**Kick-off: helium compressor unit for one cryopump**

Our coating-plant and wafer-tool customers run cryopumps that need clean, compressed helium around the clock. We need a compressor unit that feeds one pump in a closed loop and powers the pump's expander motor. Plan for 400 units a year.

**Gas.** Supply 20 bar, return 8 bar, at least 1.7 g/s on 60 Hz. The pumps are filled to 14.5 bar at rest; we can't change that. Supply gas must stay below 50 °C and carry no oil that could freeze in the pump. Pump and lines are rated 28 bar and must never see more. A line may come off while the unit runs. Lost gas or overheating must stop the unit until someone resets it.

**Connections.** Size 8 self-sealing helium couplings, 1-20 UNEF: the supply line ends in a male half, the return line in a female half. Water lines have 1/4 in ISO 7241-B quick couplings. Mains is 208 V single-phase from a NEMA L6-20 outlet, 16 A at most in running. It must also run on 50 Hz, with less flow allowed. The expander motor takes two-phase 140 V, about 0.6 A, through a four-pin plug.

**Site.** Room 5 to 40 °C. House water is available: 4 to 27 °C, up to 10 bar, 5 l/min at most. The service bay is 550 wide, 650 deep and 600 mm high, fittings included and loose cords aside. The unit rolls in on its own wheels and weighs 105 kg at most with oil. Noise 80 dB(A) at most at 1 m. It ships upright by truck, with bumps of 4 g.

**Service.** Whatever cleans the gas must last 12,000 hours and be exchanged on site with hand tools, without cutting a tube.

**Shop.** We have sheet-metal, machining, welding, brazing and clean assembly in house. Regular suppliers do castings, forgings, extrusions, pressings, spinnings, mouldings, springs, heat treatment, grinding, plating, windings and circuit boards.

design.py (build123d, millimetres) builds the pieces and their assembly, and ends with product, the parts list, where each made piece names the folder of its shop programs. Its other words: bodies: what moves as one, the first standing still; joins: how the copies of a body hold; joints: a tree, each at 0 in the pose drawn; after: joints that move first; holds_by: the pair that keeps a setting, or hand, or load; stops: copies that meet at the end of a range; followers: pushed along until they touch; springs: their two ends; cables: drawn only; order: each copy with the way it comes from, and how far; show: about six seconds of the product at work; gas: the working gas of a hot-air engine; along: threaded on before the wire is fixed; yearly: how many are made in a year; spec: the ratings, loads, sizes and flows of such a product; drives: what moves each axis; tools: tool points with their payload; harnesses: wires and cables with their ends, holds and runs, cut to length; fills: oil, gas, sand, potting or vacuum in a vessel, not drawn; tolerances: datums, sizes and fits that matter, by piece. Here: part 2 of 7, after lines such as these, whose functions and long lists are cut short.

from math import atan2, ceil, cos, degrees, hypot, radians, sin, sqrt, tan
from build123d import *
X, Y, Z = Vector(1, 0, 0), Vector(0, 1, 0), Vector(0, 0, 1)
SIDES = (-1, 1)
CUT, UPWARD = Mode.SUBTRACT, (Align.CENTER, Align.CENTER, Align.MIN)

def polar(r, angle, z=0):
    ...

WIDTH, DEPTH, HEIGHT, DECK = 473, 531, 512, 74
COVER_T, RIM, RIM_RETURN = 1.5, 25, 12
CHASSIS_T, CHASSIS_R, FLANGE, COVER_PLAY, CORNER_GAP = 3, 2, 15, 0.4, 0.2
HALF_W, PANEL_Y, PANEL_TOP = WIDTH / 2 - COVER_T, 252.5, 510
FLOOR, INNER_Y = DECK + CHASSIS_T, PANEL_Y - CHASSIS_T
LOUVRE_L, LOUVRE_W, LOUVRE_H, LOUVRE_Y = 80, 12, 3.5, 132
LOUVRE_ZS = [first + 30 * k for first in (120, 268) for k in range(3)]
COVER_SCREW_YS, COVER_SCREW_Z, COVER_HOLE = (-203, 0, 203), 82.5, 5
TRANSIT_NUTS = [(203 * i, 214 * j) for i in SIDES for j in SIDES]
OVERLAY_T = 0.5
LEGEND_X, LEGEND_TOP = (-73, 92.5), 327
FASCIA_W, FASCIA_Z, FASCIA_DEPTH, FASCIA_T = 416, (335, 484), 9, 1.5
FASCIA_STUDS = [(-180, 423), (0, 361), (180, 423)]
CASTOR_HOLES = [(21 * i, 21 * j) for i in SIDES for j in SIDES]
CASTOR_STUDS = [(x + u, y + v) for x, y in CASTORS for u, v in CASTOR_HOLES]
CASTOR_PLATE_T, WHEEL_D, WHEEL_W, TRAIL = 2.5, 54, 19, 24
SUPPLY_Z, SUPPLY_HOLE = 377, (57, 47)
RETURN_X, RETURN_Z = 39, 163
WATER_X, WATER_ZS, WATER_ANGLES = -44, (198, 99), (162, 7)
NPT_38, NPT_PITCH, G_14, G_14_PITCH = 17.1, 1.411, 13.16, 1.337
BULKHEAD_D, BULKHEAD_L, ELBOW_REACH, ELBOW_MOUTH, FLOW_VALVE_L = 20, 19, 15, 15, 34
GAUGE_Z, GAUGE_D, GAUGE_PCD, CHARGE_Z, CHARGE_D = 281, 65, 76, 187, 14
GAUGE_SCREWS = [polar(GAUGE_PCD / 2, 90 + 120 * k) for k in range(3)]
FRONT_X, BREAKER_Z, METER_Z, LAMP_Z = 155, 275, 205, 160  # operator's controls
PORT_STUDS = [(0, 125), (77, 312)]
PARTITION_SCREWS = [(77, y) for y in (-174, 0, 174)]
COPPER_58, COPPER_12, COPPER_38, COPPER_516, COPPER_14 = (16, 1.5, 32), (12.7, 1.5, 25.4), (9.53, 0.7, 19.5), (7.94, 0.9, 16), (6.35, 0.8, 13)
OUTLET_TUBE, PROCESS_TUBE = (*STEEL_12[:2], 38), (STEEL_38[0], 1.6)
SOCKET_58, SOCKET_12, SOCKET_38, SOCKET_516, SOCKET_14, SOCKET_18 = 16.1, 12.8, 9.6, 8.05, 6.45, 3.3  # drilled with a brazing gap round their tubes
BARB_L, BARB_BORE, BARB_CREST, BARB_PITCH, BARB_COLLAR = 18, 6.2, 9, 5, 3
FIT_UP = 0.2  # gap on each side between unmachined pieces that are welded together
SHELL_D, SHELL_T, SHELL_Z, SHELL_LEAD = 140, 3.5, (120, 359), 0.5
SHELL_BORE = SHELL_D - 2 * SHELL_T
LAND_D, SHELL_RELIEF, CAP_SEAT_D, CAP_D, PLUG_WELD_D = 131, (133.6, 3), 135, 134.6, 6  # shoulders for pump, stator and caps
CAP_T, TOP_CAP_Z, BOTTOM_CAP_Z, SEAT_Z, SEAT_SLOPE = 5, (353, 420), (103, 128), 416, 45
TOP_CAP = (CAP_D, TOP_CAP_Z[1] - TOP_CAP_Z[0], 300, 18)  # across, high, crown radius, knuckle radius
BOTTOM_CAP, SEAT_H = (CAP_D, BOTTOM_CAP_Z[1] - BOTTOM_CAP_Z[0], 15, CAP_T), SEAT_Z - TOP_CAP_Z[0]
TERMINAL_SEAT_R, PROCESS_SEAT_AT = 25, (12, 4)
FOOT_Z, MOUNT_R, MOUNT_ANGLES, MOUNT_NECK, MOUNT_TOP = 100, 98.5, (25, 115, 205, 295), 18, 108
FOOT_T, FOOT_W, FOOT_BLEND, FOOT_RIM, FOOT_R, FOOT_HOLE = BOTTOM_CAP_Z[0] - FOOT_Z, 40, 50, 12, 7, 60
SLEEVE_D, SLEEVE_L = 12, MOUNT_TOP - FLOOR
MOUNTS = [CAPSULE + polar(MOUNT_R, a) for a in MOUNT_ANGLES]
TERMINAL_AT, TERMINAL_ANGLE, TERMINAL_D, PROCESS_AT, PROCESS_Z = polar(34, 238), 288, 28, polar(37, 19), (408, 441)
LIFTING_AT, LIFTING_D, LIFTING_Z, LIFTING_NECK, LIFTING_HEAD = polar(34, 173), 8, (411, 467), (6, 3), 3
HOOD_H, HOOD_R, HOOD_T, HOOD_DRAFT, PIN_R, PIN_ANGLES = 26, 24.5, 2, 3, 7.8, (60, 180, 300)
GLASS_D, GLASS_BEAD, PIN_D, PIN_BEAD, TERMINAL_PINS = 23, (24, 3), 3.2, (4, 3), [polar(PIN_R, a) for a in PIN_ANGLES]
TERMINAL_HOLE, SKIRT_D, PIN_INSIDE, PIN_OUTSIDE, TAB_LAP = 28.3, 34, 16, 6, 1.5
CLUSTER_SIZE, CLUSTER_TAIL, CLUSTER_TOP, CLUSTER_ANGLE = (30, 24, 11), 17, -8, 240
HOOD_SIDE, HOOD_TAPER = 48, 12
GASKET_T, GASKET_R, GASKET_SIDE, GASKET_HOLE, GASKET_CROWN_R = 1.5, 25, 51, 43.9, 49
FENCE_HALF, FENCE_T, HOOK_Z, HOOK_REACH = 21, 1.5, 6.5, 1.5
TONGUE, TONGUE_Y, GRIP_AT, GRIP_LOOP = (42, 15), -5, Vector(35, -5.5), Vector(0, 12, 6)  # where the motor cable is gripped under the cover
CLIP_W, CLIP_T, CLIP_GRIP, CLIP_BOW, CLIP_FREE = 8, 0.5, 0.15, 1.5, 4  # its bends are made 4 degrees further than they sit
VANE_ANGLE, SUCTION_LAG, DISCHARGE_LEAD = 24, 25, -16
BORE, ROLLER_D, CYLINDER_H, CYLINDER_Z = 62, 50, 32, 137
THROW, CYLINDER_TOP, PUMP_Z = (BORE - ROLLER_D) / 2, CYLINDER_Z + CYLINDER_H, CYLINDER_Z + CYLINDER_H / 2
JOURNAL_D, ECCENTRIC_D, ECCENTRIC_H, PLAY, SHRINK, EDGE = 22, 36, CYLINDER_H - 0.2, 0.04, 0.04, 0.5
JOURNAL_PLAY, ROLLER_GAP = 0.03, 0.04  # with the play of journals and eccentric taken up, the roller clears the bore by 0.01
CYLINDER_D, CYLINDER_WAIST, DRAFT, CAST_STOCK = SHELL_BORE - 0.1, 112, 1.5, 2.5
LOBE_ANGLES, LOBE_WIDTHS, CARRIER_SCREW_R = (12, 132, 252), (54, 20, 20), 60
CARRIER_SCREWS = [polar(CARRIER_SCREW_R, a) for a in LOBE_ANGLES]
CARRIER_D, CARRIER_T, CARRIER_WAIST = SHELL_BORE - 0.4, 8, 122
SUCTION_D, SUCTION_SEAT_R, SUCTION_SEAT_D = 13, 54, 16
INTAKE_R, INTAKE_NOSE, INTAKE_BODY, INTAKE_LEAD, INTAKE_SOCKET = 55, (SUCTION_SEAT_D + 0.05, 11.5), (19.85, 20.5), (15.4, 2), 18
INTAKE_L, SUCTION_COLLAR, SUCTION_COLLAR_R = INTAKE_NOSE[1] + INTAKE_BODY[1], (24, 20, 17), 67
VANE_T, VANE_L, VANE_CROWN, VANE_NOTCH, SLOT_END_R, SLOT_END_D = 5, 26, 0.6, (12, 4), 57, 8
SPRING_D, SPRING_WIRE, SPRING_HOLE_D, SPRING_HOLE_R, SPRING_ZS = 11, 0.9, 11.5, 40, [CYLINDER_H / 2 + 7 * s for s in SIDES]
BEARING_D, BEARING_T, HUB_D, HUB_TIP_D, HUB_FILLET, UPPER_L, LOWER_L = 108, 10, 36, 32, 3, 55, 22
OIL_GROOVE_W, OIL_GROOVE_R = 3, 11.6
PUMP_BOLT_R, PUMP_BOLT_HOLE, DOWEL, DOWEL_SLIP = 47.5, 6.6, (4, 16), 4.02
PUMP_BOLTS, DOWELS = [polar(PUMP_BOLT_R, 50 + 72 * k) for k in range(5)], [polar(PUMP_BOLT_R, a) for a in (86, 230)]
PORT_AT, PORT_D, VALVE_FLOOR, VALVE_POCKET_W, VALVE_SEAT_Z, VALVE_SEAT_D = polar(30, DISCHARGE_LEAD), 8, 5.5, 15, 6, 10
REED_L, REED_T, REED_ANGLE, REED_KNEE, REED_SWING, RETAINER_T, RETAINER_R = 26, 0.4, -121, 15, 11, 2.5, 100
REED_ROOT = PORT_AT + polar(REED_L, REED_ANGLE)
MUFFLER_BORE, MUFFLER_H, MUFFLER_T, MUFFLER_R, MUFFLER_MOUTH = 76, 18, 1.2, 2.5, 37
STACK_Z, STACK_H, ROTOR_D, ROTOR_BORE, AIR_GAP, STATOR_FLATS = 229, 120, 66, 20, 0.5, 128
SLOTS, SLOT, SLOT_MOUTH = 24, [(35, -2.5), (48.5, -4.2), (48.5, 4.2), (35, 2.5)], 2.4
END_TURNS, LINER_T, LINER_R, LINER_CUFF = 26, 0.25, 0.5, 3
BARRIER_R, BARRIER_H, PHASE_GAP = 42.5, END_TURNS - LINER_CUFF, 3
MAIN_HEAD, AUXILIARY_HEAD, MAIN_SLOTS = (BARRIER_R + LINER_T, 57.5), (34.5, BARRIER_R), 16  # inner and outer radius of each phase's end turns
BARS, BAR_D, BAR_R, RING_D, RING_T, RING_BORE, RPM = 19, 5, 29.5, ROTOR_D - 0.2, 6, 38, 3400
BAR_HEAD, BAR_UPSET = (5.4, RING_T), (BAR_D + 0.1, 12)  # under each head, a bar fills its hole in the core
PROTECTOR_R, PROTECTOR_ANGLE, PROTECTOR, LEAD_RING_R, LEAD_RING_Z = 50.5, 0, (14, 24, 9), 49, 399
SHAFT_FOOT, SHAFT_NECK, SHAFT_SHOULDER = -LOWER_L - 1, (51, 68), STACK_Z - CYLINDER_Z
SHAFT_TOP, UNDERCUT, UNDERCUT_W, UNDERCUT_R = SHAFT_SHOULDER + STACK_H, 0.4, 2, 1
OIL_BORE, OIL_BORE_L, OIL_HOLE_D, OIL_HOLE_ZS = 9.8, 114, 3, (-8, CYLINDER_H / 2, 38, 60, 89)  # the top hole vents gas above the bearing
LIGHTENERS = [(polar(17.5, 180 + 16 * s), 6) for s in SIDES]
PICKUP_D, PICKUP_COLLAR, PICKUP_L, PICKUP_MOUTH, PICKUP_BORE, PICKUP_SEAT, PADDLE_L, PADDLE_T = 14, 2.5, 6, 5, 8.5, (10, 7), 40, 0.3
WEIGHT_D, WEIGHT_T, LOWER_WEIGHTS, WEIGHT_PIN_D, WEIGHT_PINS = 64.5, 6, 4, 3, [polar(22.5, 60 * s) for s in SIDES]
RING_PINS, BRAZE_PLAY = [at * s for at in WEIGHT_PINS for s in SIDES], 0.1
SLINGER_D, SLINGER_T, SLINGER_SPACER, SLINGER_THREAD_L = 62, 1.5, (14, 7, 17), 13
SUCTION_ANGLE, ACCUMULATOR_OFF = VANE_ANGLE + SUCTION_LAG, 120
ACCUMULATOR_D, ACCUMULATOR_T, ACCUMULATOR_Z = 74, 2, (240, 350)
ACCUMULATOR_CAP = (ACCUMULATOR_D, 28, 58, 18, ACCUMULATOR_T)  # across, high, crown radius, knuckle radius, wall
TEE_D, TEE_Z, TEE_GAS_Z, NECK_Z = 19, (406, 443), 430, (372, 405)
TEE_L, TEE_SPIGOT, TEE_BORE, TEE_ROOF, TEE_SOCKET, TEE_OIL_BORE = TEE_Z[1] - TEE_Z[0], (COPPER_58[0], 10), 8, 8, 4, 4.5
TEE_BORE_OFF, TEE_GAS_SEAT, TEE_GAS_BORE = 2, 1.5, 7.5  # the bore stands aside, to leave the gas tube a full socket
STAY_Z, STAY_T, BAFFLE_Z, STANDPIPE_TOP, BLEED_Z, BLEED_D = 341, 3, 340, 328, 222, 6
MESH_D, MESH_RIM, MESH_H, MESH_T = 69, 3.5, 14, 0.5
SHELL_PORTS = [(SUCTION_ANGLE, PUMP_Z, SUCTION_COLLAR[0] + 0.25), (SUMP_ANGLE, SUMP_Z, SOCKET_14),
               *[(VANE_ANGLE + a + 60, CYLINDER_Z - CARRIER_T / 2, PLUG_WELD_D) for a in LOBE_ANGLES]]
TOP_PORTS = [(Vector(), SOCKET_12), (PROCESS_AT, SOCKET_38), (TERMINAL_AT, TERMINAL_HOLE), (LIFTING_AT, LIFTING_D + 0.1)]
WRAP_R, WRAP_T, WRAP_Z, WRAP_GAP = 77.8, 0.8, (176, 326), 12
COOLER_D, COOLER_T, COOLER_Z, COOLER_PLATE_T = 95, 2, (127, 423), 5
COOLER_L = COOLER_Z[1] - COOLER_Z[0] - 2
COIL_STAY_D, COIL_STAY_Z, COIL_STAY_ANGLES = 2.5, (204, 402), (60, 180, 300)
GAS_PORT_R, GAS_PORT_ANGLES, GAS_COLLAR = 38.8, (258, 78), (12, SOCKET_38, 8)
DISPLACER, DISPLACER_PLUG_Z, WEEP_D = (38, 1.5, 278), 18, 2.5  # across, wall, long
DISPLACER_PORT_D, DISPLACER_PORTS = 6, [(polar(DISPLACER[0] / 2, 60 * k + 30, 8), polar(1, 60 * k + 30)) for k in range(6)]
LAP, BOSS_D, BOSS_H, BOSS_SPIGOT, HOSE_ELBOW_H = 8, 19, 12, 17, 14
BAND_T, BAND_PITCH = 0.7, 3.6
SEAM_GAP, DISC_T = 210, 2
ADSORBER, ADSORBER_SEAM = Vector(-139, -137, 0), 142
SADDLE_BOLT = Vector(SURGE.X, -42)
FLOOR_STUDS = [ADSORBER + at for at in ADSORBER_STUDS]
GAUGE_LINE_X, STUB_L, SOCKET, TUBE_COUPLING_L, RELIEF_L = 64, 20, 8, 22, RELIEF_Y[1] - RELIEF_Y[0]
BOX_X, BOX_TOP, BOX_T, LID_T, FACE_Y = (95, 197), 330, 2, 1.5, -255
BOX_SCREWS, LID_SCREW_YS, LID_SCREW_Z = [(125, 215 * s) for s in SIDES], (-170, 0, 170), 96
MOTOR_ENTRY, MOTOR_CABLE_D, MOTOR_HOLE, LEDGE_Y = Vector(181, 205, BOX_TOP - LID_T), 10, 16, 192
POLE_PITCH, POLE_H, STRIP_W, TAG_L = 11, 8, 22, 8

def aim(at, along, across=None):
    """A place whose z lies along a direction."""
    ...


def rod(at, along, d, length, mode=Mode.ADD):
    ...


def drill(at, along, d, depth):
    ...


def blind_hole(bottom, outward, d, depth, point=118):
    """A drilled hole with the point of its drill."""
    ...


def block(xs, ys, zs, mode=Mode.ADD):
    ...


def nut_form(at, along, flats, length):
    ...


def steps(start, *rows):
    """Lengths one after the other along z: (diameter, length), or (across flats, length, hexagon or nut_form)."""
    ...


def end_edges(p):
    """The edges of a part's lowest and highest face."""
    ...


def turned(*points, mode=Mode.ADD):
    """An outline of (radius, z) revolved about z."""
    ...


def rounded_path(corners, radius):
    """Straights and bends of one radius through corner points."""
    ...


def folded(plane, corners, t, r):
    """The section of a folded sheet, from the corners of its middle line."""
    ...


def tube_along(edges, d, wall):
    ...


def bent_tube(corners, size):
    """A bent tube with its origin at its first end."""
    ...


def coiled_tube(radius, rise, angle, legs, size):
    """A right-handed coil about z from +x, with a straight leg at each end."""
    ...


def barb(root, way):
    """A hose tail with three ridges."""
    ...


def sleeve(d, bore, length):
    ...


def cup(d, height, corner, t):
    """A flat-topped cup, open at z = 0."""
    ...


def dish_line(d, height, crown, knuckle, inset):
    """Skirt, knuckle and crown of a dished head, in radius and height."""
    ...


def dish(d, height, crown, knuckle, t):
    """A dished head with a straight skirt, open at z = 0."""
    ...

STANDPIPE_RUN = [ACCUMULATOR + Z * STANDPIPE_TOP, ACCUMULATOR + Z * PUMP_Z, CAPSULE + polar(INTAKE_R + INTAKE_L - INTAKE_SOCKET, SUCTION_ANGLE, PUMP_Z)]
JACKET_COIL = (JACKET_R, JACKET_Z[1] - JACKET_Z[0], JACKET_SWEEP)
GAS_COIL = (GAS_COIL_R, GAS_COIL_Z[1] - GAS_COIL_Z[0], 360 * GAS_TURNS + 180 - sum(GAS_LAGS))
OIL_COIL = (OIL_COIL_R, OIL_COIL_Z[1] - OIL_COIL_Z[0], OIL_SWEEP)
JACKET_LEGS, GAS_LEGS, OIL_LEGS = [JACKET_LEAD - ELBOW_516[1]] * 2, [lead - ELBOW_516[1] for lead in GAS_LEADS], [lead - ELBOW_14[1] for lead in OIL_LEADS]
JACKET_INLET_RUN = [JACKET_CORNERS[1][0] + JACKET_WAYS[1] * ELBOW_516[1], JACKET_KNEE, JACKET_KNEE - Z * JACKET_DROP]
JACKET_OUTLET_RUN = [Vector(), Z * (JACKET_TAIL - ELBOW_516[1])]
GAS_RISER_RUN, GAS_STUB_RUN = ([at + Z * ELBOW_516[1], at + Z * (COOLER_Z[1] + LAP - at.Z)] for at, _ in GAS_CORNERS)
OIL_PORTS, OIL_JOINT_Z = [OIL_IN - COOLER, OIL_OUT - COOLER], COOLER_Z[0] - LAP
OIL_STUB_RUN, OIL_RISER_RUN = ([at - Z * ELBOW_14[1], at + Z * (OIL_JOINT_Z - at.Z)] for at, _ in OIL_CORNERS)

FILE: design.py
# Cabinet


def make_base_pan():
    t, edge = CHASSIS_T, HALF_W - CHASSIS_T / 2
    with BuildPart() as p:
        extrude(folded(Plane.XZ, [(-edge, FLANGE), (-edge, t / 2), (edge, t / 2), (edge, FLANGE)], t, CHASSIS_R), PANEL_Y - FLANGE - 0.3, both=True)
        flat = HALF_W - t - CHASSIS_R
        block((-flat, flat), (-INNER_Y, INNER_Y), (0, t))
        with BuildSketch():
            for places, d in ((CASTOR_STUDS, 6), (TRANSIT_NUTS, 9), (MOUNTS, 9), (BOX_SCREWS, 5), (PARTITION_SCREWS, 4),
                              (FLOOR_STUDS, 6), ([SADDLE_BOLT], 7)):
                with Locations(*places):
                    Circle(d / 2)
        extrude(amount=t, mode=CUT)
        for y in COVER_SCREW_YS:
            drill((-HALF_W, y, COVER_SCREW_Z - DECK), X, 4, 2 * HALF_W)
    return p.part


def end_panel():
    """A panel with its outer face on y = 0, and three flanges toward +y."""
    t, edge, top, bend = CHASSIS_T, HALF_W - COVER_PLAY - CHASSIS_T / 2, PANEL_TOP - DECK, CHASSIS_T + CHASSIS_R
    extrude(folded(Plane.XY, [(-edge, FLANGE), (-edge, t / 2), (edge, t / 2), (edge, FLANGE)], t, CHASSIS_R), top - bend, Z)
    extrude(folded(Plane.YZ, [(t / 2, top - FLANGE), (t / 2, top - t / 2), (FLANGE, top - t / 2)], t, CHASSIS_R), HALF_W - COVER_PLAY - bend, both=True)
    block((-edge - t / 2, edge + t / 2), (bend + 1, FLANGE), (top - t, top))
    for s in SIDES:
        block((s * edge - t / 2, s * edge + t / 2), (bend + 1, FLANGE), (top - bend, top - t - CORNER_GAP))


def port_holes(zero=Z * -DECK):
    """Through a sheet that lies across y; zero is where the cabinet's x and z count from."""
    drill(zero + (RETURN_X, -5, RETURN_Z), Y, 26, 10)
    for z in WATER_ZS:
        drill(zero + (WATER_X, -5, z), Y, BULKHEAD_D + 0.5, 10)


def make_connection_panel():
    with BuildPart() as p:
        end_panel()
        with BuildSketch(Plane.XZ):
            with Locations((ADSORBER.X, SUPPLY_Z - DECK)):
                SlotOverall(*SUPPLY_HOLE)  # lets the adsorber slide off its inlet coupling
        extrude(amount=-CHASSIS_T, mode=CUT)
        block((LEGEND_X[1], BOX_X[1] + 0.5), (0, CHASSIS_T), (0, BOX_TOP + 0.5 - DECK), CUT)
        port_holes()
        for x, z in PORT_STUDS:
            drill((x, 0, z - DECK), Y, 4, CHASSIS_T)
    return p.part


def make_front_panel():
    with BuildPart() as p:
        end_panel()
        with BuildSketch(Plane.XZ):
            with Locations((0, GAUGE_Z - DECK)):
                Circle(GAUGE_D / 2 + 0.5)
                with Locations(*GAUGE_SCREWS):
                    Circle(1.5)
            with Locations((0, CHARGE_Z - DECK)):
                Circle(CHARGE_D / 2 + 0.25)
            with Locations(*[(x, z - DECK) for x, z in FASCIA_STUDS]):
                Circle(2.25)
            with Locations((-FRONT_X, 228 - DECK)):
                RectangleRounded(64, 168, 4)  # window for the controls
        extrude(amount=-CHASSIS_T, mode=CUT)
    return p.part


def louvre_hood():
    """The room under a louvre's hood: cut along +y, rising toward +z."""
    l, w, h = LOUVRE_L / 2, LOUVRE_W / 2, LOUVRE_H
    with BuildPart() as p:
        with BuildSketch(Plane.YZ):
            Polygon((-w, 0), (w, 0), (w, h), align=None)
        extrude(amount=l, both=True)
        with BuildSketch(Plane.XZ):
            Polygon((-l, 0), (l, 0), (l - h, h), (h - l, h), align=None)
        extrude(amount=w, both=True, mode=Mode.INTERSECT)
    return p.part


def cover_sheet(length):
    """A sheet along x with its outer face on z = 0, and a rim with its return toward +z at each edge."""
    t = COVER_T
    half = [(DEPTH / 2 - RIM_RETURN, RIM - t / 2), (DEPTH / 2 - t / 2, RIM - t / 2), (DEPTH / 2 - t / 2, t / 2)]
    extrude(folded(Plane.YZ, half + [(-y, z) for y, z in reversed(half)], t, t), length, X)


def mitre(corners):
    for s in SIDES:
        with BuildSketch(Plane.XZ.offset(s * (DEPTH / 2 - RIM_RETURN))) as notch:
            Polygon(*corners, align=None)
        extrude(notch.sketch, RIM_RETURN, Y * -s, mode=CUT)


def make_cover_top():
    bend = 2 * COVER_T
    notch = [(0, bend), (bend, bend), (RIM - bend, RIM - bend), (RIM - bend, RIM), (0, RIM)]
    with BuildPart() as p:
        cover_sheet(WIDTH)
        mitre(notch)
        mitre([(WIDTH - x, z) for x, z in notch])
    return p.part


def plain_side():
    t, bend, high = COVER_T, 2 * COVER_T, HEIGHT - DECK
    with BuildPart() as p:
        cover_sheet(high - bend)
        block((0, high - t), (bend - DEPTH / 2, DEPTH / 2 - bend), (0, t))
        mitre([(high - x, z) for x, z in [(0, bend), (bend, bend), (RIM - bend, RIM - bend), (RIM, RIM - bend), (RIM, RIM), (0, RIM)]])
    return p.part


def make_cover_side():  # welded to the top and ground flush, since one U would strike the brake's ram
    """As fitted, its x points up and its z inward."""
    t, side, hood = COVER_T, plain_side(), louvre_hood()
    with BuildPart() as p:
        add(side)
        for depth, mode in ((t, Mode.ADD), (0, CUT)):
            with Locations(*[aim((z - DECK, s * LOUVRE_Y, depth), Z, -Y) for s in SIDES for z in LOUVRE_ZS]):
                add(hood, mode=mode)
        for y in COVER_SCREW_YS:
            drill((COVER_SCREW_Z - DECK, y, 0), Z, COVER_HOLE, t)
    return p.part


def make_legend_plate():
    with BuildPart() as p:
        block(LEGEND_X, (-OVERLAY_T, 0), (0, LEGEND_TOP - DECK))
        port_holes()
    return p.part


def make_fascia():
    """A shallow tray with its face on z = 0."""
    t, halves = FASCIA_T, (FASCIA_W / 2, (FASCIA_Z[1] - FASCIA_Z[0]) / 2)
    with BuildPart() as p:
        for plane, half, other in zip((Plane.XZ, Plane.YZ), halves, reversed(halves)):
            edge = half - t / 2
            extrude(folded(plane, [(-edge, FASCIA_DEPTH), (-edge, t / 2), (edge, t / 2), (edge, FASCIA_DEPTH)], t, t), other - 2 * t, both=True)
    return p.part


def make_castor_plate():
    with BuildPart() as p:
        with BuildSketch():
            RectangleRounded(58, 58, 6)
            with Locations(*CASTOR_HOLES):
                Circle(3.3, mode=CUT)
        extrude(amount=-CASTOR_PLATE_T)
        steps(-21, (16, 2), (10, 10), (40, 6.5))
    return p.part


def make_castor_fork():
    axle, half = (TRAIL, WHEEL_D / 2 - DECK), WHEEL_W + 2
    with BuildPart() as p:
        with BuildSketch(Plane.XZ):
            Polygon((-22, -15), (-20, -24), (TRAIL - 6, axle[1] - 6.5), (TRAIL + 8.5, axle[1]), (23, -15), align=None)
            with Locations(axle):
                Circle(9)
        extrude(amount=half + 2.5, both=True)
        block((-30, 40), (-half, half), (-18, -60), CUT)
        steps(-18.8, (42, 9.75))
        drill((0, 0, -19), Z, 10.2, 11)
        rod((TRAIL, -half - 4.5, axle[1]), Y, 8, 2 * half + 9)
    return p.part


def make_castor_wheels():
    r = WHEEL_D / 2
    with BuildPart() as p:
        with BuildSketch(Plane.XZ):
            with Locations(*[(r - 7, s * (WHEEL_W / 2 + 1)) for s in SIDES]):
                RectangleRounded(14, WHEEL_W, 5)
        revolve(axis=Axis.Z)
        steps(-WHEEL_W - 1.8, (14, 3.8), (2 * r - 16, 2 * WHEEL_W - 4), (14, 3.8))
        Hole(4.05)
    return p.part


# Capsule: shell


def make_capsule_shell():
    """The cylinder's ground face lies against the lower edge of the land, and the stator on its upper edge."""
    length, (relief_d, relief_w) = SHELL_Z[1] - SHELL_Z[0], SHELL_RELIEF
    with BuildPart() as p:
        add(sleeve(SHELL_D, LAND_D, length))
        for way, shoulder, cap_rim in ((-Z, CYLINDER_TOP, BOTTOM_CAP_Z[1]), (Z, STACK_Z, TOP_CAP_Z[0])):
            drill(Z * (shoulder - SHELL_Z[0]), way, SHELL_BORE, length)
            drill(Z * (shoulder - SHELL_Z[0]), way, relief_d, relief_w)
            drill(Z * (cap_rim - SHELL_Z[0]), way, CAP_SEAT_D, length)
        chamfer(end_edges(p).group_by(SortBy.RADIUS)[0], SHELL_LEAD)
        for angle, z, d in SHELL_PORTS:
            drill(Z * (z - SHELL_Z[0]), polar(1, angle), d, SHELL_D)
    return p.part


def make_suction_collar():
    return sleeve(*SUCTION_COLLAR)


def make_suction_liner():
    """Its steel nose is driven into the cylinder. Collar and standpipe are brazed to its outer end, away from that seat."""
    (nose, shoulder), body, (tip, lead) = INTAKE_NOSE, INTAKE_BODY[0], INTAKE_LEAD
    with BuildPart() as p:
        turned((0, 0), (tip / 2, 0), (nose / 2, lead), (nose / 2, shoulder), (body / 2, shoulder), (body / 2, INTAKE_L), (0, INTAKE_L))
        Hole(SUCTION_D / 2)
        drill(Z * INTAKE_L, -Z, SOCKET_58, INTAKE_SOCKET)
    return p.part


def top_cap_form(inset):
    """The capsule's top as a solid, or the room inside it. Two flat seats are pressed into its crown."""
    wider = inset * tan(radians(SEAT_SLOPE / 2))
    with BuildPart() as p:
        with BuildSketch(Plane.XZ):
            with BuildLine():
                add(dish_line(*TOP_CAP, inset))
                Polyline((CAP_D / 2 - inset, 0), (0, 0), (0, TOP_CAP[1] - inset))
            make_face()
        revolve(axis=Axis.Z)
        with Locations(TERMINAL_AT + Z * (SEAT_H - inset)):
            Cone(TERMINAL_SEAT_R + wider, TERMINAL_SEAT_R + wider + CAP_T / tan(radians(SEAT_SLOPE)), CAP_T, align=UPWARD, mode=CUT)
        with BuildSketch(Plane.XY.offset(SEAT_H - inset)):
            with Locations(Vector(PROCESS_SEAT_AT) - (wider, wider)):
                RectangleRounded(SHELL_D / 2, SHELL_D / 2, 6 + wider, align=Align.MIN)
        extrude(amount=CAP_T, taper=SEAT_SLOPE - 90, mode=CUT)
    return p.part


def make_capsule_top():
    outside, inside = top_cap_form(0), top_cap_form(CAP_T)
    with BuildPart() as p:
        add(outside)
        add(inside, mode=CUT)
        for at, d in TOP_PORTS:
            drill(at, Z, d, TOP_CAP[1])
    return p.part


def make_lifting_stud():
    with BuildPart() as p:
        steps(0, (LIFTING_D, LIFTING_Z[1] - LIFTING_Z[0] - LIFTING_NECK[1] - LIFTING_HEAD), LIFTING_NECK, (LIFTING_D, LIFTING_HEAD))
        chamfer(end_edges(p), EDGE)
    return p.part


def make_process_tube():
    """Copper-plated steel, since it carries the safety valve."""
    return sleeve(PROCESS_TUBE[0], PROCESS_TUBE[0] - 2 * PROCESS_TUBE[1], PROCESS_Z[1] - PROCESS_Z[0])


def make_capsule_bottom():
    with BuildPart() as p:
        cup(*BOTTOM_CAP)
    return p.part


def foot_plan(inset):
    with BuildSketch() as plan:
        for a in MOUNT_ANGLES[:2]:
            SlotCenterToCenter(2 * MOUNT_R, FOOT_W - 2 * inset, a)
        fillet(plan.vertices().sort_by_distance((0, 0, 0))[:4], FOOT_BLEND + inset)
    return plan.sketch


def foot_form(inset, trim=0):
    """The capsule's foot as a solid, or the room under it."""
    plan = Pos(0, 0, FOOT_T - inset) * foot_plan(inset)
    with BuildPart() as p:
        extrude(plan, FOOT_RIM + trim - inset, -Z)
        fillet(p.edges().group_by(Axis.Z)[-1], FOOT_R - inset)
    return p.part


def make_capsule_foot():
    """A rim is drawn down all round, which makes each arm a channel: 125 MPa in a bump of 5 g."""
    outside, inside = foot_form(0), foot_form(FOOT_T)
    with BuildPart() as p:
        add(outside)
        add(inside, mode=CUT)
        Hole(FOOT_HOLE / 2)
        with PolarLocations(MOUNT_R, 4, MOUNT_ANGLES[0]):
            Hole(MOUNT_NECK / 2)
    return p.part


def make_rubber_mount():
    seat, neck, top = FOOT_Z - FLOOR, BOTTOM_CAP_Z[0] - FLOOR, MOUNT_TOP - FLOOR
    with BuildPart() as p:
        turned((6.1, 0), (17, 0), (17, 9), (14, 11), (14, 13), (16, 15), (16, seat - 3), (13, seat), (MOUNT_NECK / 2, seat), (MOUNT_NECK / 2, neck), (12.5, neck), (11, top), (6.1, top))
    return p.part


def make_mount_sleeve():  # tapped M8
    with BuildPart() as p:
        steps(0, (SLEEVE_D, SLEEVE_L))
        chamfer(end_edges(p), EDGE)
        Hole(4)
    return p.part


def make_sealed_terminal():
    """Its flared skirt is resistance-welded to the inner edge of the hole, and the pressure seats it."""
    r, bore, knee, flare = TERMINAL_D / 2, GLASS_D / 2, (TERMINAL_HOLE - TERMINAL_D) / 2 - CAP_T, (SKIRT_D - TERMINAL_D) / 2
    with BuildPart() as p:
        turned((bore, 1.5), (bore, -CAP_T), (bore + flare, knee - flare), (r + flare, knee - flare), (r, knee), (r, 1.5))
        drill(Z * -GLASS_BEAD[1], Z, *GLASS_BEAD)
    return p.part


def make_terminal_glass():
    with BuildPart() as p:
        steps(-CAP_T - 1.5, (GLASS_D, CAP_T + 4.5))  # proud of the steel on both sides, for creepage
        steps(-GLASS_BEAD[1], GLASS_BEAD)
        with Locations(*TERMINAL_PINS):
            Hole(PIN_D / 2)
        for at in TERMINAL_PINS:
            drill(at - Z * PIN_BEAD[1], Z, *PIN_BEAD)
    return p.part


def make_terminal_pin():
    """Round inside the capsule, for the cluster plug. Outside it has a welded push-on tab, 6.3 x 0.8 to IEC 61210."""
    with BuildPart() as p:
        steps(-PIN_INSIDE, (PIN_D, PIN_INSIDE - PIN_BEAD[1]), PIN_BEAD, (PIN_D, PIN_OUTSIDE))
        tags([Z * (PIN_OUTSIDE - TAB_LAP)], long=TAG_L + TAB_LAP)
    return p.part


def make_cluster_plug():
    """One push seats its three receptacles on the terminal's pins. The leads leave toward +x."""
    long, wide, high = CLUSTER_SIZE
    with BuildPart() as p:
        with BuildSketch():
            with Locations((CLUSTER_TAIL - long / 2, 0)):
                RectangleRounded(long, wide, 5)
        extrude(amount=high)
        for at in TERMINAL_PINS:
            drill(at + Z * 2, Z, PIN_D, high)
    return p.part


def hook_window(*zs):
    block((-CLIP_W / 2 - 0.3, CLIP_W / 2 + 0.3), (-HOOD_R - 1, HOOD_R + 1), zs, CUT)


def tongue_plan(play=0):
    with BuildSketch() as plan:
        with Locations((TONGUE[0] / 2, TONGUE_Y)):
            RectangleRounded(TONGUE[0] + 2 * play, TONGUE[1] + 2 * play, 3)
    return plan.sketch


def make_terminal_fence():
    """Welded to the capsule's top. Its ears take the cover's clip, and its tongue the pull of the motor cable."""
    t, side, hook = FENCE_T, FENCE_HALF - FENCE_T / 2, GASKET_T + HOOK_Z
    with BuildPart() as p:
        extrude(folded(Plane.YZ, [(-side, hook + 2), (-side, t / 2), (side, t / 2), (side, hook + 2)], t, t), 6.5, both=True)
        steps(0, (TERMINAL_D + 7, t))
        extrude(tongue_plan(), t)
        drill(GRIP_AT, Z, 4, t)
        Hole(TERMINAL_D / 2 + 0.25)
        hook_window(hook - 2.5, hook)
    return p.part


def hood_plan(radius, side):
    """A round back, and two sides that close in toward the nose at +x."""
    with BuildSketch() as plan:
        with BuildLine():
            back = CenterArc((0, 0), radius, 90 - HOOD_TAPER, 180 + 2 * HOOD_TAPER)
            tip = back @ 1 + (back % 1) * side
            Polyline(back @ 1, tip, (tip.X, -tip.Y), back @ 0)
        make_face()
    return plan.sketch


def make_terminal_gasket():
    """A pad, and no seal: it closes the overhanging cover from below against dust, and is cut back where the capsule's crown rises."""
    plan, slot = hood_plan(GASKET_R, GASKET_SIDE), tongue_plan(0.4)
    with BuildPart() as p:
        with BuildSketch() as s:
            add(plan)
            with Locations(-TERMINAL_AT.rotate(Axis.Z, -TERMINAL_ANGLE)):
                Circle(GASKET_CROWN_R, mode=CUT)
            Circle(GASKET_R)
            fillet(s.vertices().sort_by_distance(X * GASKET_R)[0], 2)
            Circle(GASKET_HOLE / 2, mode=CUT)
            add(slot, mode=CUT)
        extrude(amount=GASKET_T)
    return p.part


def hood_form(inset):
    """The terminal cover as a solid, or the room inside it."""
    plan = hood_plan(HOOD_R - inset, HOOD_SIDE - inset)
    with BuildPart() as p:
        extrude(plan, HOOD_H - inset, taper=HOOD_DRAFT)
        with BuildSketch(Plane.XZ):
            Polygon((-30, 0), (54, 0), (54, 15 - inset), (16, HOOD_H + 2 - inset), (-30, HOOD_H + 2), align=None)
        extrude(amount=HOOD_R + 1, both=True, mode=Mode.INTERSECT)
        fillet(p.edges().filter_by(lambda edge: edge.center().Z > 1), 3.5 - inset)
    return p.part


def make_terminal_cover():
    outside, inside = hood_form(0), hood_form(HOOD_T)
    with BuildPart() as p:
        add(outside)
        add(inside, mode=CUT)
        block((47, 54), [(GRIP_AT + GRIP_LOOP).Y + s * (MOTOR_CABLE_D + 1) / 2 for s in SIDES], (0, 11.5), CUT)
        hook_window(0, HOOK_Z + 1.5)
    return p.part


def make_terminal_clip():
    """A spring strap whose bowed middle presses the cover down; its hooks reach through the cover and the fence."""
    t = CLIP_T
    side, top = HOOD_R - HOOD_H / 2 * tan(radians(HOOD_DRAFT)) + t / 2 - CLIP_GRIP, HOOD_H + t / 2 - CLIP_GRIP
    half = [(FENCE_HALF - HOOK_REACH, HOOK_Z - t / 2), (side, HOOK_Z - t / 2), (side, top + CLIP_BOW)]
    with BuildPart() as p:
        extrude(folded(Plane.YZ, [*half, (0, top), *[(-y, z) for y, z in reversed(half)]], t, 4 * t), CLIP_W / 2, both=True)
    return p.part


# Capsule: pump and motor


def lobed_outline(waist, reach, lobes, blend):
    """A disc with straight lobes, each as (angle, width), that end on a circle."""
    with BuildSketch() as outline:
        Circle(waist / 2)
        for angle, width in lobes:
            Rectangle(reach, width, angle, align=(Align.MIN, Align.CENTER))
        fillet([v for v in outline.vertices() if abs(hypot(v.X, v.Y) - waist / 2) < 0.01 and abs(v.Y) > 0.01], blend)
        Circle(reach / 2, mode=Mode.INTERSECT)
    return outline.sketch


def cylinder_casting(stock):
    """The cylinder's outside as cast, with stock on faces and lobes, and draft upward from the parting."""
    high = CYLINDER_H + 2 * stock
    sections = [Pos(0, 0, z) * lobed_outline(CYLINDER_WAIST - lean, CYLINDER_D + 3 * stock - lean, [(a, w - lean) for a, w in zip(LOBE_ANGLES, LOBE_WIDTHS)], 5 + lean / 2)
                for z, lean in ((-stock, 0), (high - stock, 2 * high * tan(radians(DRAFT))))]
    with BuildPart() as p:
        loft(sections, ruled=True)
    return p.part


def make_cylinder():
    casting, middle, suction = cylinder_casting(CAST_STOCK), Z * (CYLINDER_H / 2), polar(1, SUCTION_LAG)
    with BuildPart() as p:
        add(casting)  # oil runs back to the sump between the lobes
        rod((0, 0, 0), Z, CYLINDER_D, CYLINDER_H, Mode.INTERSECT)
        Hole(BORE / 2)
        block((0, SLOT_END_R), (-VANE_T / 2, VANE_T / 2), (0, CYLINDER_H), CUT)
        for places, d in (([X * SLOT_END_R], SLOT_END_D), (PUMP_BOLTS, 6), (CARRIER_SCREWS, 5.5), (DOWELS, DOWEL[0])):
            with Locations(*places):
                Hole(d / 2)
        with Locations(PORT_AT + Z * CYLINDER_H):  # notch that leads the last gas to the discharge port
            Cone(0, PORT_D / 2, PORT_D / 2, align=(Align.CENTER, Align.CENTER, Align.MAX), mode=CUT)
        for z in SPRING_ZS:
            blind_hole((SPRING_HOLE_R, 0, z), X, SPRING_HOLE_D, 30)
        drill(middle, suction, SUCTION_D, SHELL_D)
        blind_hole(middle + suction * SUCTION_SEAT_R, suction, SUCTION_SEAT_D, 15)
    return p.part


def make_pump_carrier():
    """Steel ring under the cylinder: three lobes take its screws, and three are plug-welded through the shell."""
    outline = lobed_outline(CARRIER_WAIST, CARRIER_D, [(a + turn, 20) for a in LOBE_ANGLES for turn in (0, 60)], 2)
    with BuildPart() as p:
        extrude(outline, CARRIER_T)
        Hole(BEARING_D / 2 + 0.5)
        with Locations(*CARRIER_SCREWS):
            Hole(2.5)
    return p.part


def bearing(length, hand):
    """Flange and hub of a plain bearing; its oil groove lies toward the vane, where the gas load never presses."""
    r, rim = JOURNAL_D / 2, BEARING_D / 2
    with BuildSketch(Plane.XZ) as section:
        Polygon((r + EDGE, 0), (rim, 0), (rim, BEARING_T), (HUB_D / 2, BEARING_T), (HUB_D / 2, BEARING_T + HUB_FILLET + 1), (HUB_TIP_D / 2, length),
                (r, length), (r, EDGE), align=None)
        fillet(section.vertices().sort_by_distance((HUB_D / 2, BEARING_T))[0], HUB_FILLET)
    revolve(section.sketch, Axis.Z)
    block((0, OIL_GROOVE_R), (-OIL_GROOVE_W / 2, OIL_GROOVE_W / 2), (0, length), CUT)
    for places, d in ((PUMP_BOLTS, PUMP_BOLT_HOLE), (DOWELS, DOWEL_SLIP)):
        for at in places:
            drill((at.X, hand * at.Y, 0), Z, d, BEARING_T)


def make_upper_bearing():
    with BuildPart() as p:
        bearing(UPPER_L, 1)
        with BuildSketch(Plane.XY.offset(VALVE_FLOOR)):
            SlotCenterPoint((PORT_AT + REED_ROOT) / 2, PORT_AT, VALVE_POCKET_W)
        extrude(amount=BEARING_T, mode=CUT)
        for at in (PORT_AT, REED_ROOT):  # a ring seat that the reed overhangs, and a pad for its root, lapped level
            rod(at, Z, VALVE_SEAT_D, VALVE_SEAT_Z)
        drill(PORT_AT, Z, PORT_D, BEARING_T)
        drill(REED_ROOT, Z, 4, BEARING_T)
    return p.part


def make_lower_bearing():
    with BuildPart() as p:
        bearing(LOWER_L, -1)
    return p.part


def make_crankshaft():
    journal, seat, w = JOURNAL_D - JOURNAL_PLAY, ROTOR_BORE + SHRINK, UNDERCUT_W
    neck, relief = journal - 2 * UNDERCUT, w + UNDERCUT_R
    with BuildPart() as p:
        steps(SHAFT_FOOT, (journal, -SHAFT_FOOT - relief), (neck, ECCENTRIC_H + 2 * relief), (journal, SHAFT_NECK[0] - ECCENTRIC_H - relief), (neck, SHAFT_NECK[1] - SHAFT_NECK[0]),
              (journal, SHAFT_SHOULDER - SHAFT_NECK[1]), (seat - 2 * UNDERCUT, w), (seat, STACK_H - w))
        chamfer(end_edges(p), 2 * EDGE)
        rod(X * -THROW, Z, ECCENTRIC_D - JOURNAL_PLAY, ECCENTRIC_H)  # its underside is the thrust face
        fillet([edge for edge in p.edges().filter_by(GeomType.CIRCLE).filter_by_position(Axis.Z, -1, ECCENTRIC_H + 1) if edge.radius < journal / 2], UNDERCUT_R)
        drill(Z * SHAFT_FOOT, Z, OIL_BORE, OIL_BORE_L)  # lifts oil to the three bearings
        drill(Z * SHAFT_FOOT, Z, *PICKUP_SEAT)
        drill(Z * SHAFT_TOP, -Z, 6, SLINGER_THREAD_L)
        blind_hole(Z * (SHAFT_TOP - SLINGER_THREAD_L - 4), Z, 5, 4)
        for z in OIL_HOLE_ZS:
            drill(Z * z, -X, OIL_HOLE_D, ECCENTRIC_D)
        for at, d in LIGHTENERS:
            drill(at, Z, d, ECCENTRIC_H)
    return p.part


def make_oil_pickup():
    """Its mouth is narrower than the shaft's bore, so that the spinning oil climbs. Its spigot is thin, so that it gives in the press, and the journal round it keeps its size."""
    with BuildPart() as p:
        steps(-PICKUP_COLLAR, (PICKUP_D, PICKUP_COLLAR), (PICKUP_SEAT[0] + SHRINK, PICKUP_L))
        chamfer(p.edges().sort_by(Axis.Z)[-1], EDGE)
        Hole(PICKUP_MOUTH / 2)
        blind_hole((0, 0, 0), Z, PICKUP_BORE, PICKUP_L, point=140)
    return p.part


def make_oil_paddle():
    """A V of strip that springs into the shaft's bore and takes the oil round with it."""
    half, drop = OIL_BORE / 2 + 0.05, 4
    with BuildPart() as p:
        extrude(folded(Plane.XY, [(-half, 0), (0, -drop), (half, 0)], PADDLE_T, 4 * PADDLE_T), PADDLE_L, Z)
    return p.part


def make_roller():
    with BuildPart() as p:
        add(sleeve(ROLLER_D - 2 * ROLLER_GAP, ECCENTRIC_D, CYLINDER_H - PLAY))
        chamfer(p.edges().filter_by(GeomType.CIRCLE).sort_by(SortBy.RADIUS)[:2], EDGE)
    return p.part


def make_vane():
    half = (VANE_T - PLAY) / 2
    with BuildPart() as p:
        with BuildSketch():
            with BuildLine():
                Polyline((VANE_CROWN, -half), (VANE_L, -half), (VANE_L, half), (VANE_CROWN, half))
                ThreePointArc((VANE_CROWN, half), (0, 0), (VANE_CROWN, -half))
            make_face()
        extrude(amount=CYLINDER_H - PLAY, dir=Z)
        with Locations(*[(VANE_L, 0, z) for z in SPRING_ZS]):  # seats of the springs
            Box(2 * VANE_NOTCH[1], VANE_T, VANE_NOTCH[0], mode=CUT)
    return p.part


VANE_TIP = ROLLER_D / 2 - ROLLER_GAP - THROW
SPRING_FROM, SPRING_TO, SPRING_FREE, SPRING_COILS = VANE_TIP + VANE_L - VANE_NOTCH[1], SHELL_BORE / 2 - 0.25, 31, 8


def make_vane_spring():
    """Two of them keep the vane on the roller until the gas pressure does: 4.6 to 14.4 N and 185 to 575 MPa each, 3.4 clear of solid."""
    return sleeve(SPRING_D, SPRING_D - 2 * SPRING_WIRE, SPRING_TO - SPRING_FROM)


def make_discharge_reed():
    with BuildPart() as p:
        with BuildSketch():
            Circle(5)
            with Locations((REED_L / 2, 0)):
                Rectangle(REED_L, 6)
            with Locations((REED_L, 0)):
                Circle(PORT_D / 2 + 2)
            Circle(2.15, mode=CUT)
        extrude(amount=REED_T)
    return p.part


def make_reed_retainer():
    """The reed wraps onto its curve, which limits lift and stress."""
    knee = Vector(REED_KNEE, RETAINER_T / 2)
    with BuildPart() as p:
        extrude(folded(Plane.XZ, [(-5, knee.Y), knee, knee + polar(15, REED_SWING)], RETAINER_T, RETAINER_R), 4.5, both=True)
        drill((0, 0, 0), Z, 4.3, RETAINER_T)
    return p.part


def make_muffler():
    t, wall, top = MUFFLER_T, (MUFFLER_BORE + MUFFLER_T) / 2, MUFFLER_H - MUFFLER_T / 2
    with BuildPart() as p:
        revolve(folded(Plane.XZ, [(BEARING_D / 2, t / 2), (wall, t / 2), (wall, top), (MUFFLER_MOUTH / 2, top)], t, MUFFLER_R), Axis.Z)
        with Locations(*PUMP_BOLTS):
            Hole(PUMP_BOLT_HOLE / 2)
    return p.part


def make_stator_core(stock=0):
    bore = ROTOR_D / 2 + AIR_GAP
    with BuildPart() as p:
        with BuildSketch():
            Circle(SHELL_BORE / 2 + SHRINK + stock)
            Rectangle(STATOR_FLATS, STATOR_FLATS, mode=Mode.INTERSECT)  # flats pass gas up and oil down
            Circle(bore - stock, mode=CUT)
            with PolarLocations(0, SLOTS):
                Polygon(*SLOT, align=None, mode=CUT)
            with PolarLocations(bore + 1, SLOTS):
                Rectangle(4, SLOT_MOUTH, mode=CUT)
        extrude(amount=STACK_H)
    return p.part


def slot_corners(inset):
    """The corners of a stator slot, moved inward."""
    (r0, w0), (r1, w1) = SLOT[3], SLOT[2]
    slope = (w1 - w0) / (r1 - r0)
    near, far = (r0 + inset, w0 + inset * (slope - hypot(1, slope))), (r1 - inset, w1 - inset * (slope + hypot(1, slope)))
    return [(near[0], -near[1]), (far[0], -far[1]), far, near]

def make_slot_liner():
    corners = slot_corners(LINER_T / 2)
    with BuildPart() as p:
        extrude(folded(Plane.XY, [(corners[0][0], -0.2), *corners, (corners[0][0], 0.2)], LINER_T, LINER_R), STACK_H + 2 * LINER_CUFF, Z)
    return p.part


def phase(own_slots, own_head, other_head):
    """One phase of a two-pole winding: two opposite belts of slots, and a ring of end turns at each end, which arches over the other phase's slots."""
    angles, levels = [360 * k / SLOTS for k in range(SLOTS // 2)], (BARRIER_H / 2 - END_TURNS, STACK_H + END_TURNS - BARRIER_H / 2)
    with BuildSketch() as coil_side:
        Polygon(*slot_corners(LINER_T), align=None)
        fillet(coil_side.vertices(), LINER_R)
    with BuildPart() as p:
        with BuildSketch(Plane.XY.offset(-END_TURNS / 2)):
            with PolarLocations(0, 2), Locations(*[Rot(0, 0, angles[k]) for k in own_slots]):
                add(coil_side.sketch)
        extrude(amount=STACK_H + END_TURNS)
        for (inner, outer), film, mode in ((other_head, LINER_T, CUT), (own_head, 0, Mode.ADD)):
            with BuildSketch(Plane.XZ) as end_turns:
                with Locations(*[((inner + outer) / 2, z) for z in levels]):
                    Rectangle(outer - inner + 2 * film, BARRIER_H)
                if mode == Mode.ADD:
                    chamfer(end_turns.vertices(), 2)  # pressed to shape and laced
            revolve(axis=Axis.Z, mode=mode)
        with BuildSketch(Plane.XY.offset(STACK_H / 2)):
            with PolarLocations(0, 2), Locations(*[Rot(0, 0, a) for k, a in enumerate(angles) if k not in own_slots]):
                Polygon(*slot_corners(-1), align=None)
        extrude(amount=STACK_H / 2 + LINER_CUFF + PHASE_GAP, both=True, mode=CUT)
    return p.part


def make_stator_winding():
    return phase(range(MAIN_SLOTS // 2), MAIN_HEAD, AUXILIARY_HEAD)


def make_auxiliary_winding():
    return phase(range(MAIN_SLOTS // 2, SLOTS // 2), AUXILIARY_HEAD, MAIN_HEAD)


def make_phase_barrier():
    """Insulating film between the end turns of the two phases."""
    return sleeve(2 * (BARRIER_R + LINER_T), 2 * BARRIER_R, BARRIER_H)


def make_motor_protector():
    wide, long, high = PROTECTOR
    with BuildPart() as p:
        with BuildSketch():
            RectangleRounded(wide, long, 4)
        extrude(amount=high)
        fillet(p.edges().group_by(Axis.Z)[-1], 2)
        for s in SIDES:
            rod((0, 5 * s, high), Z, 2.4, 3)
    return p.part


def cage_disc(d, bore, length, bar_hole, pins=()):
    with BuildPart() as p:
        with BuildSketch():
            Circle(d / 2)
            Circle(bore / 2, mode=CUT)
            with PolarLocations(BAR_R, BARS):
                Circle(bar_hole / 2, mode=CUT)
        extrude(amount=length)
        for at in pins:
            drill(at, Z, WEIGHT_PIN_D + BRAZE_PLAY, length)
    return p.part


def make_rotor_core(stock=0):
    return cage_disc(ROTOR_D + 2 * stock, ROTOR_BORE - 2 * stock, STACK_H, BAR_UPSET[0])


def make_rotor_end_ring():
    return cage_disc(RING_D, RING_BORE, RING_T, BAR_HEAD[0] + BRAZE_PLAY, RING_PINS)


def make_rotor_bar():
    """It goes in as plain rod, and two cupped punches upset it in the core. Its heads bear on the stack, and take the rings."""
    with BuildPart() as p:
        steps(0, BAR_HEAD, BAR_UPSET, (BAR_D, STACK_H - 2 * BAR_UPSET[1]), BAR_UPSET, BAR_HEAD)
    return p.part


def make_counterweight():
    with BuildPart() as p:
        with BuildSketch():
            Circle(WEIGHT_D / 2)
            Circle(RING_BORE / 2, mode=CUT)
            Rectangle(ROTOR_D, ROTOR_D, align=(Align.MIN, Align.CENTER), mode=Mode.INTERSECT)
        extrude(amount=WEIGHT_T)
        with Locations(*WEIGHT_PINS):
            Hole((WEIGHT_PIN_D + BRAZE_PLAY) / 2)
    return p.part


def make_oil_slinger():
    """Spins above the rotor, and throws the oil mist away from the discharge port."""
    return sleeve(SLINGER_D, 6.2, SLINGER_T)


def make_slinger_spacer():
    return sleeve(*SLINGER_SPACER)


# Suction accumulator


def make_accumulator_shell():
    return sleeve(ACCUMULATOR_D, ACCUMULATOR_D - 2 * ACCUMULATOR_T, ACCUMULATOR_Z[1] - ACCUMULATOR_Z[0])


def make_accumulator_cap():
    with BuildPart() as p:
        dish(*ACCUMULATOR_CAP)
        Hole(SOCKET_58 / 2)
    return p.part


def make_accumulator_baffle():
    with BuildPart() as p:
        with BuildSketch():
            Circle(ACCUMULATOR_D / 2 - ACCUMULATOR_T - FIT_UP)
            with PolarLocations(25, 8):
                Circle(4, mode=CUT)
        extrude(amount=DISC_T)
    return p.part


def make_suction_screen():
    """It covers the baffle's holes, so that all gas and oil pass it on their way to the pump."""
    r, t = MESH_D / 2, MESH_T
    with BuildPart() as p:
        revolve(folded(Plane.XZ, [(r, t / 2), (r - MESH_RIM, t / 2), (r - MESH_RIM - MESH_H / 2, MESH_H), (0, MESH_H)], t, 2 * t), Axis.Z)
    return p.part


def make_accumulator_stay():
    with BuildPart() as p:
        with BuildSketch():
            with Locations((78, 0)):
                Rectangle(24, 24)
            Circle(SHELL_D / 2, mode=CUT)
            with Locations((ACCUMULATOR_OFF, 0)):
                Circle(ACCUMULATOR_D / 2, mode=CUT)
        extrude(amount=STAY_T)
    return p.part


def make_standpipe():
    with BuildPart() as p:
        add(bent_tube(STANDPIPE_RUN, COPPER_58))
        for s in SIDES:  # these pass the injected oil on into the gas under 13 of head
            drill(Z * (BLEED_Z - STANDPIPE_TOP), polar(s, SUCTION_ANGLE), BLEED_D, 10)
    return p.part


def make_accumulator_neck():
    return sleeve(COPPER_58[0], COPPER_58[0] - 2 * COPPER_58[1], NECK_Z[1] - NECK_Z[0])


def make_suction_tee():
    with BuildPart() as p:
        steps(0, TEE_SPIGOT, (TEE_D, TEE_L - TEE_SPIGOT[1]))
        chamfer(end_edges(p), EDGE)
        blind_hole(Vector(0, TEE_BORE_OFF, TEE_L - TEE_ROOF), -Z, TEE_BORE, TEE_L)
        drill(Z * TEE_L, -Z, SOCKET_14, TEE_SOCKET)
        blind_hole(Z * (TEE_GAS_Z - TEE_Z[0]), Z, TEE_OIL_BORE, TEE_L)
        for y, d in ((-TEE_GAS_SEAT, SOCKET_38), (TEE_BORE_OFF - 1, TEE_GAS_BORE)):
            blind_hole(Vector(0, y, TEE_GAS_Z - TEE_Z[0]), -Y, d, TEE_D)
    return p.part


# Jacket and cooler


def make_jacket_coil():
    return coiled_tube(*JACKET_COIL, JACKET_LEGS, COPPER_516)


def make_jacket_inlet_tube():  # brazed to the coil with an elbow
    return bent_tube(JACKET_INLET_RUN, COPPER_516)


def make_jacket_outlet_tube():
    return bent_tube(JACKET_OUTLET_RUN, COPPER_516)


def make_hose_barb():
    with BuildPart() as p:
        steps(-BARB_COLLAR - SOCKET, (10.5, SOCKET), (12, BARB_COLLAR))
        Hole(BARB_BORE / 2)
        drill(Z * -BARB_COLLAR, -Z, SOCKET_516, SOCKET)
        barb(Vector(), Z)
    return p.part


def make_solder_elbow(socket, seat, reach):
    """Its sockets open toward +x and +z."""
    body = tube_along(rounded_path([X * reach, Vector(), Z * reach], seat), socket + 1.6, 1.5)
    with BuildPart() as p:
        add(body)
        for way in (X, Z):
            drill(way * seat, way, socket, reach)
    return p.part


def make_jacket_wrap():
    with BuildPart() as p:
        with BuildSketch(Plane.XZ):
            with Locations((WRAP_R, 0)):
                Rectangle(WRAP_T, WRAP_Z[1] - WRAP_Z[0], align=Align.MIN)
        revolve(axis=Axis.Z, revolution_arc=360 - WRAP_GAP)
    return p.part


def make_band_clamp(d, width, slots=0):
    """Worm-drive clamp, with its screw at +x."""
    r, screw, half = d / 2 + BAND_T, 0.75 * width, 0.7 * width
    with BuildPart() as p:
        steps(-width / 2, (2 * r, width))
        if slots:
            with PolarLocations(r, slots, 15, degrees(slots * BAND_PITCH / r)):
                Box(4 * BAND_T, BAND_PITCH / 2, width / 2, mode=CUT)
        block((r - 3, r + 2), (-half, half), (-width / 2, width / 2))
        rod((r + screw / 2, -half, 0), Y, screw, 2 * half)
        rod((r + screw / 2, -half, 0), -Y, screw / 2, half)
        nut_form((r + screw / 2, -1.5 * width, 0), Y, 0.6 * width, 0.6 * width)
        block((r, r + screw), (-1.5 * width, -1.35 * width), (-0.5, 0.5), CUT)
        Hole(d / 2)
    return p.part


def make_cooler_shell():
    return sleeve(COOLER_D, COOLER_D - 2 * COOLER_T, COOLER_L)


def cooler_plate(ports, d):
    with BuildPart() as p:
        with BuildSketch():
            Circle(COOLER_D / 2 - COOLER_T - FIT_UP)
            Circle(BOSS_SPIGOT / 2 + 0.1, mode=CUT)
            with Locations(*ports):
                Circle(d / 2, mode=CUT)
        extrude(amount=COOLER_PLATE_T)
    return p.part


def make_cooler_top_plate():
    return cooler_plate([polar(GAS_PORT_R, a) for a in GAS_PORT_ANGLES], SOCKET_516)


def make_cooler_bottom_plate():
    return cooler_plate(OIL_PORTS, SOCKET_14)


def make_cooler_core():
    """It stands over the water inlet, and its ports send the water out along the coils."""
    d, wall, length = DISPLACER
    with BuildPart() as p:
        add(sleeve(d, d - 2 * wall, length))
        with Locations(*[aim(*port) for port in DISPLACER_PORTS]):
            Cylinder(DISPLACER_PORT_D / 2, 4 * wall, mode=CUT)
    return p.part


def make_cooler_baffle():  # shuts the core but for a hole that drains it
    return sleeve(DISPLACER[0] - 2 * (DISPLACER[1] + FIT_UP), WEEP_D, DISC_T)


def make_water_boss():
    with BuildPart() as p:
        steps(-COOLER_PLATE_T, (BOSS_SPIGOT, COOLER_PLATE_T), (BOSS_D, BOSS_H))
        chamfer(end_edges(p), EDGE)
        Hole(G_14 / 2)  # G 1/4, ISO 228
    return p.part


def make_gas_collar():
    return sleeve(*GAS_COLLAR)


def make_gas_coil():
    return coiled_tube(*GAS_COIL, GAS_LEGS, COPPER_516)


def make_gas_stub():
    return bent_tube(GAS_STUB_RUN, COPPER_516)


def make_gas_riser():
    return bent_tube(GAS_RISER_RUN, COPPER_516)


def make_oil_coil():
    return coiled_tube(*OIL_COIL, OIL_LEGS, COPPER_14)


def make_oil_stub():
    return bent_tube(OIL_STUB_RUN, COPPER_14)


def make_oil_riser():
    return bent_tube(OIL_RISER_RUN, COPPER_14)


def make_coil_stay():
    return make_stud(COIL_STAY_D, COIL_STAY_Z[1] - COIL_STAY_Z[0])
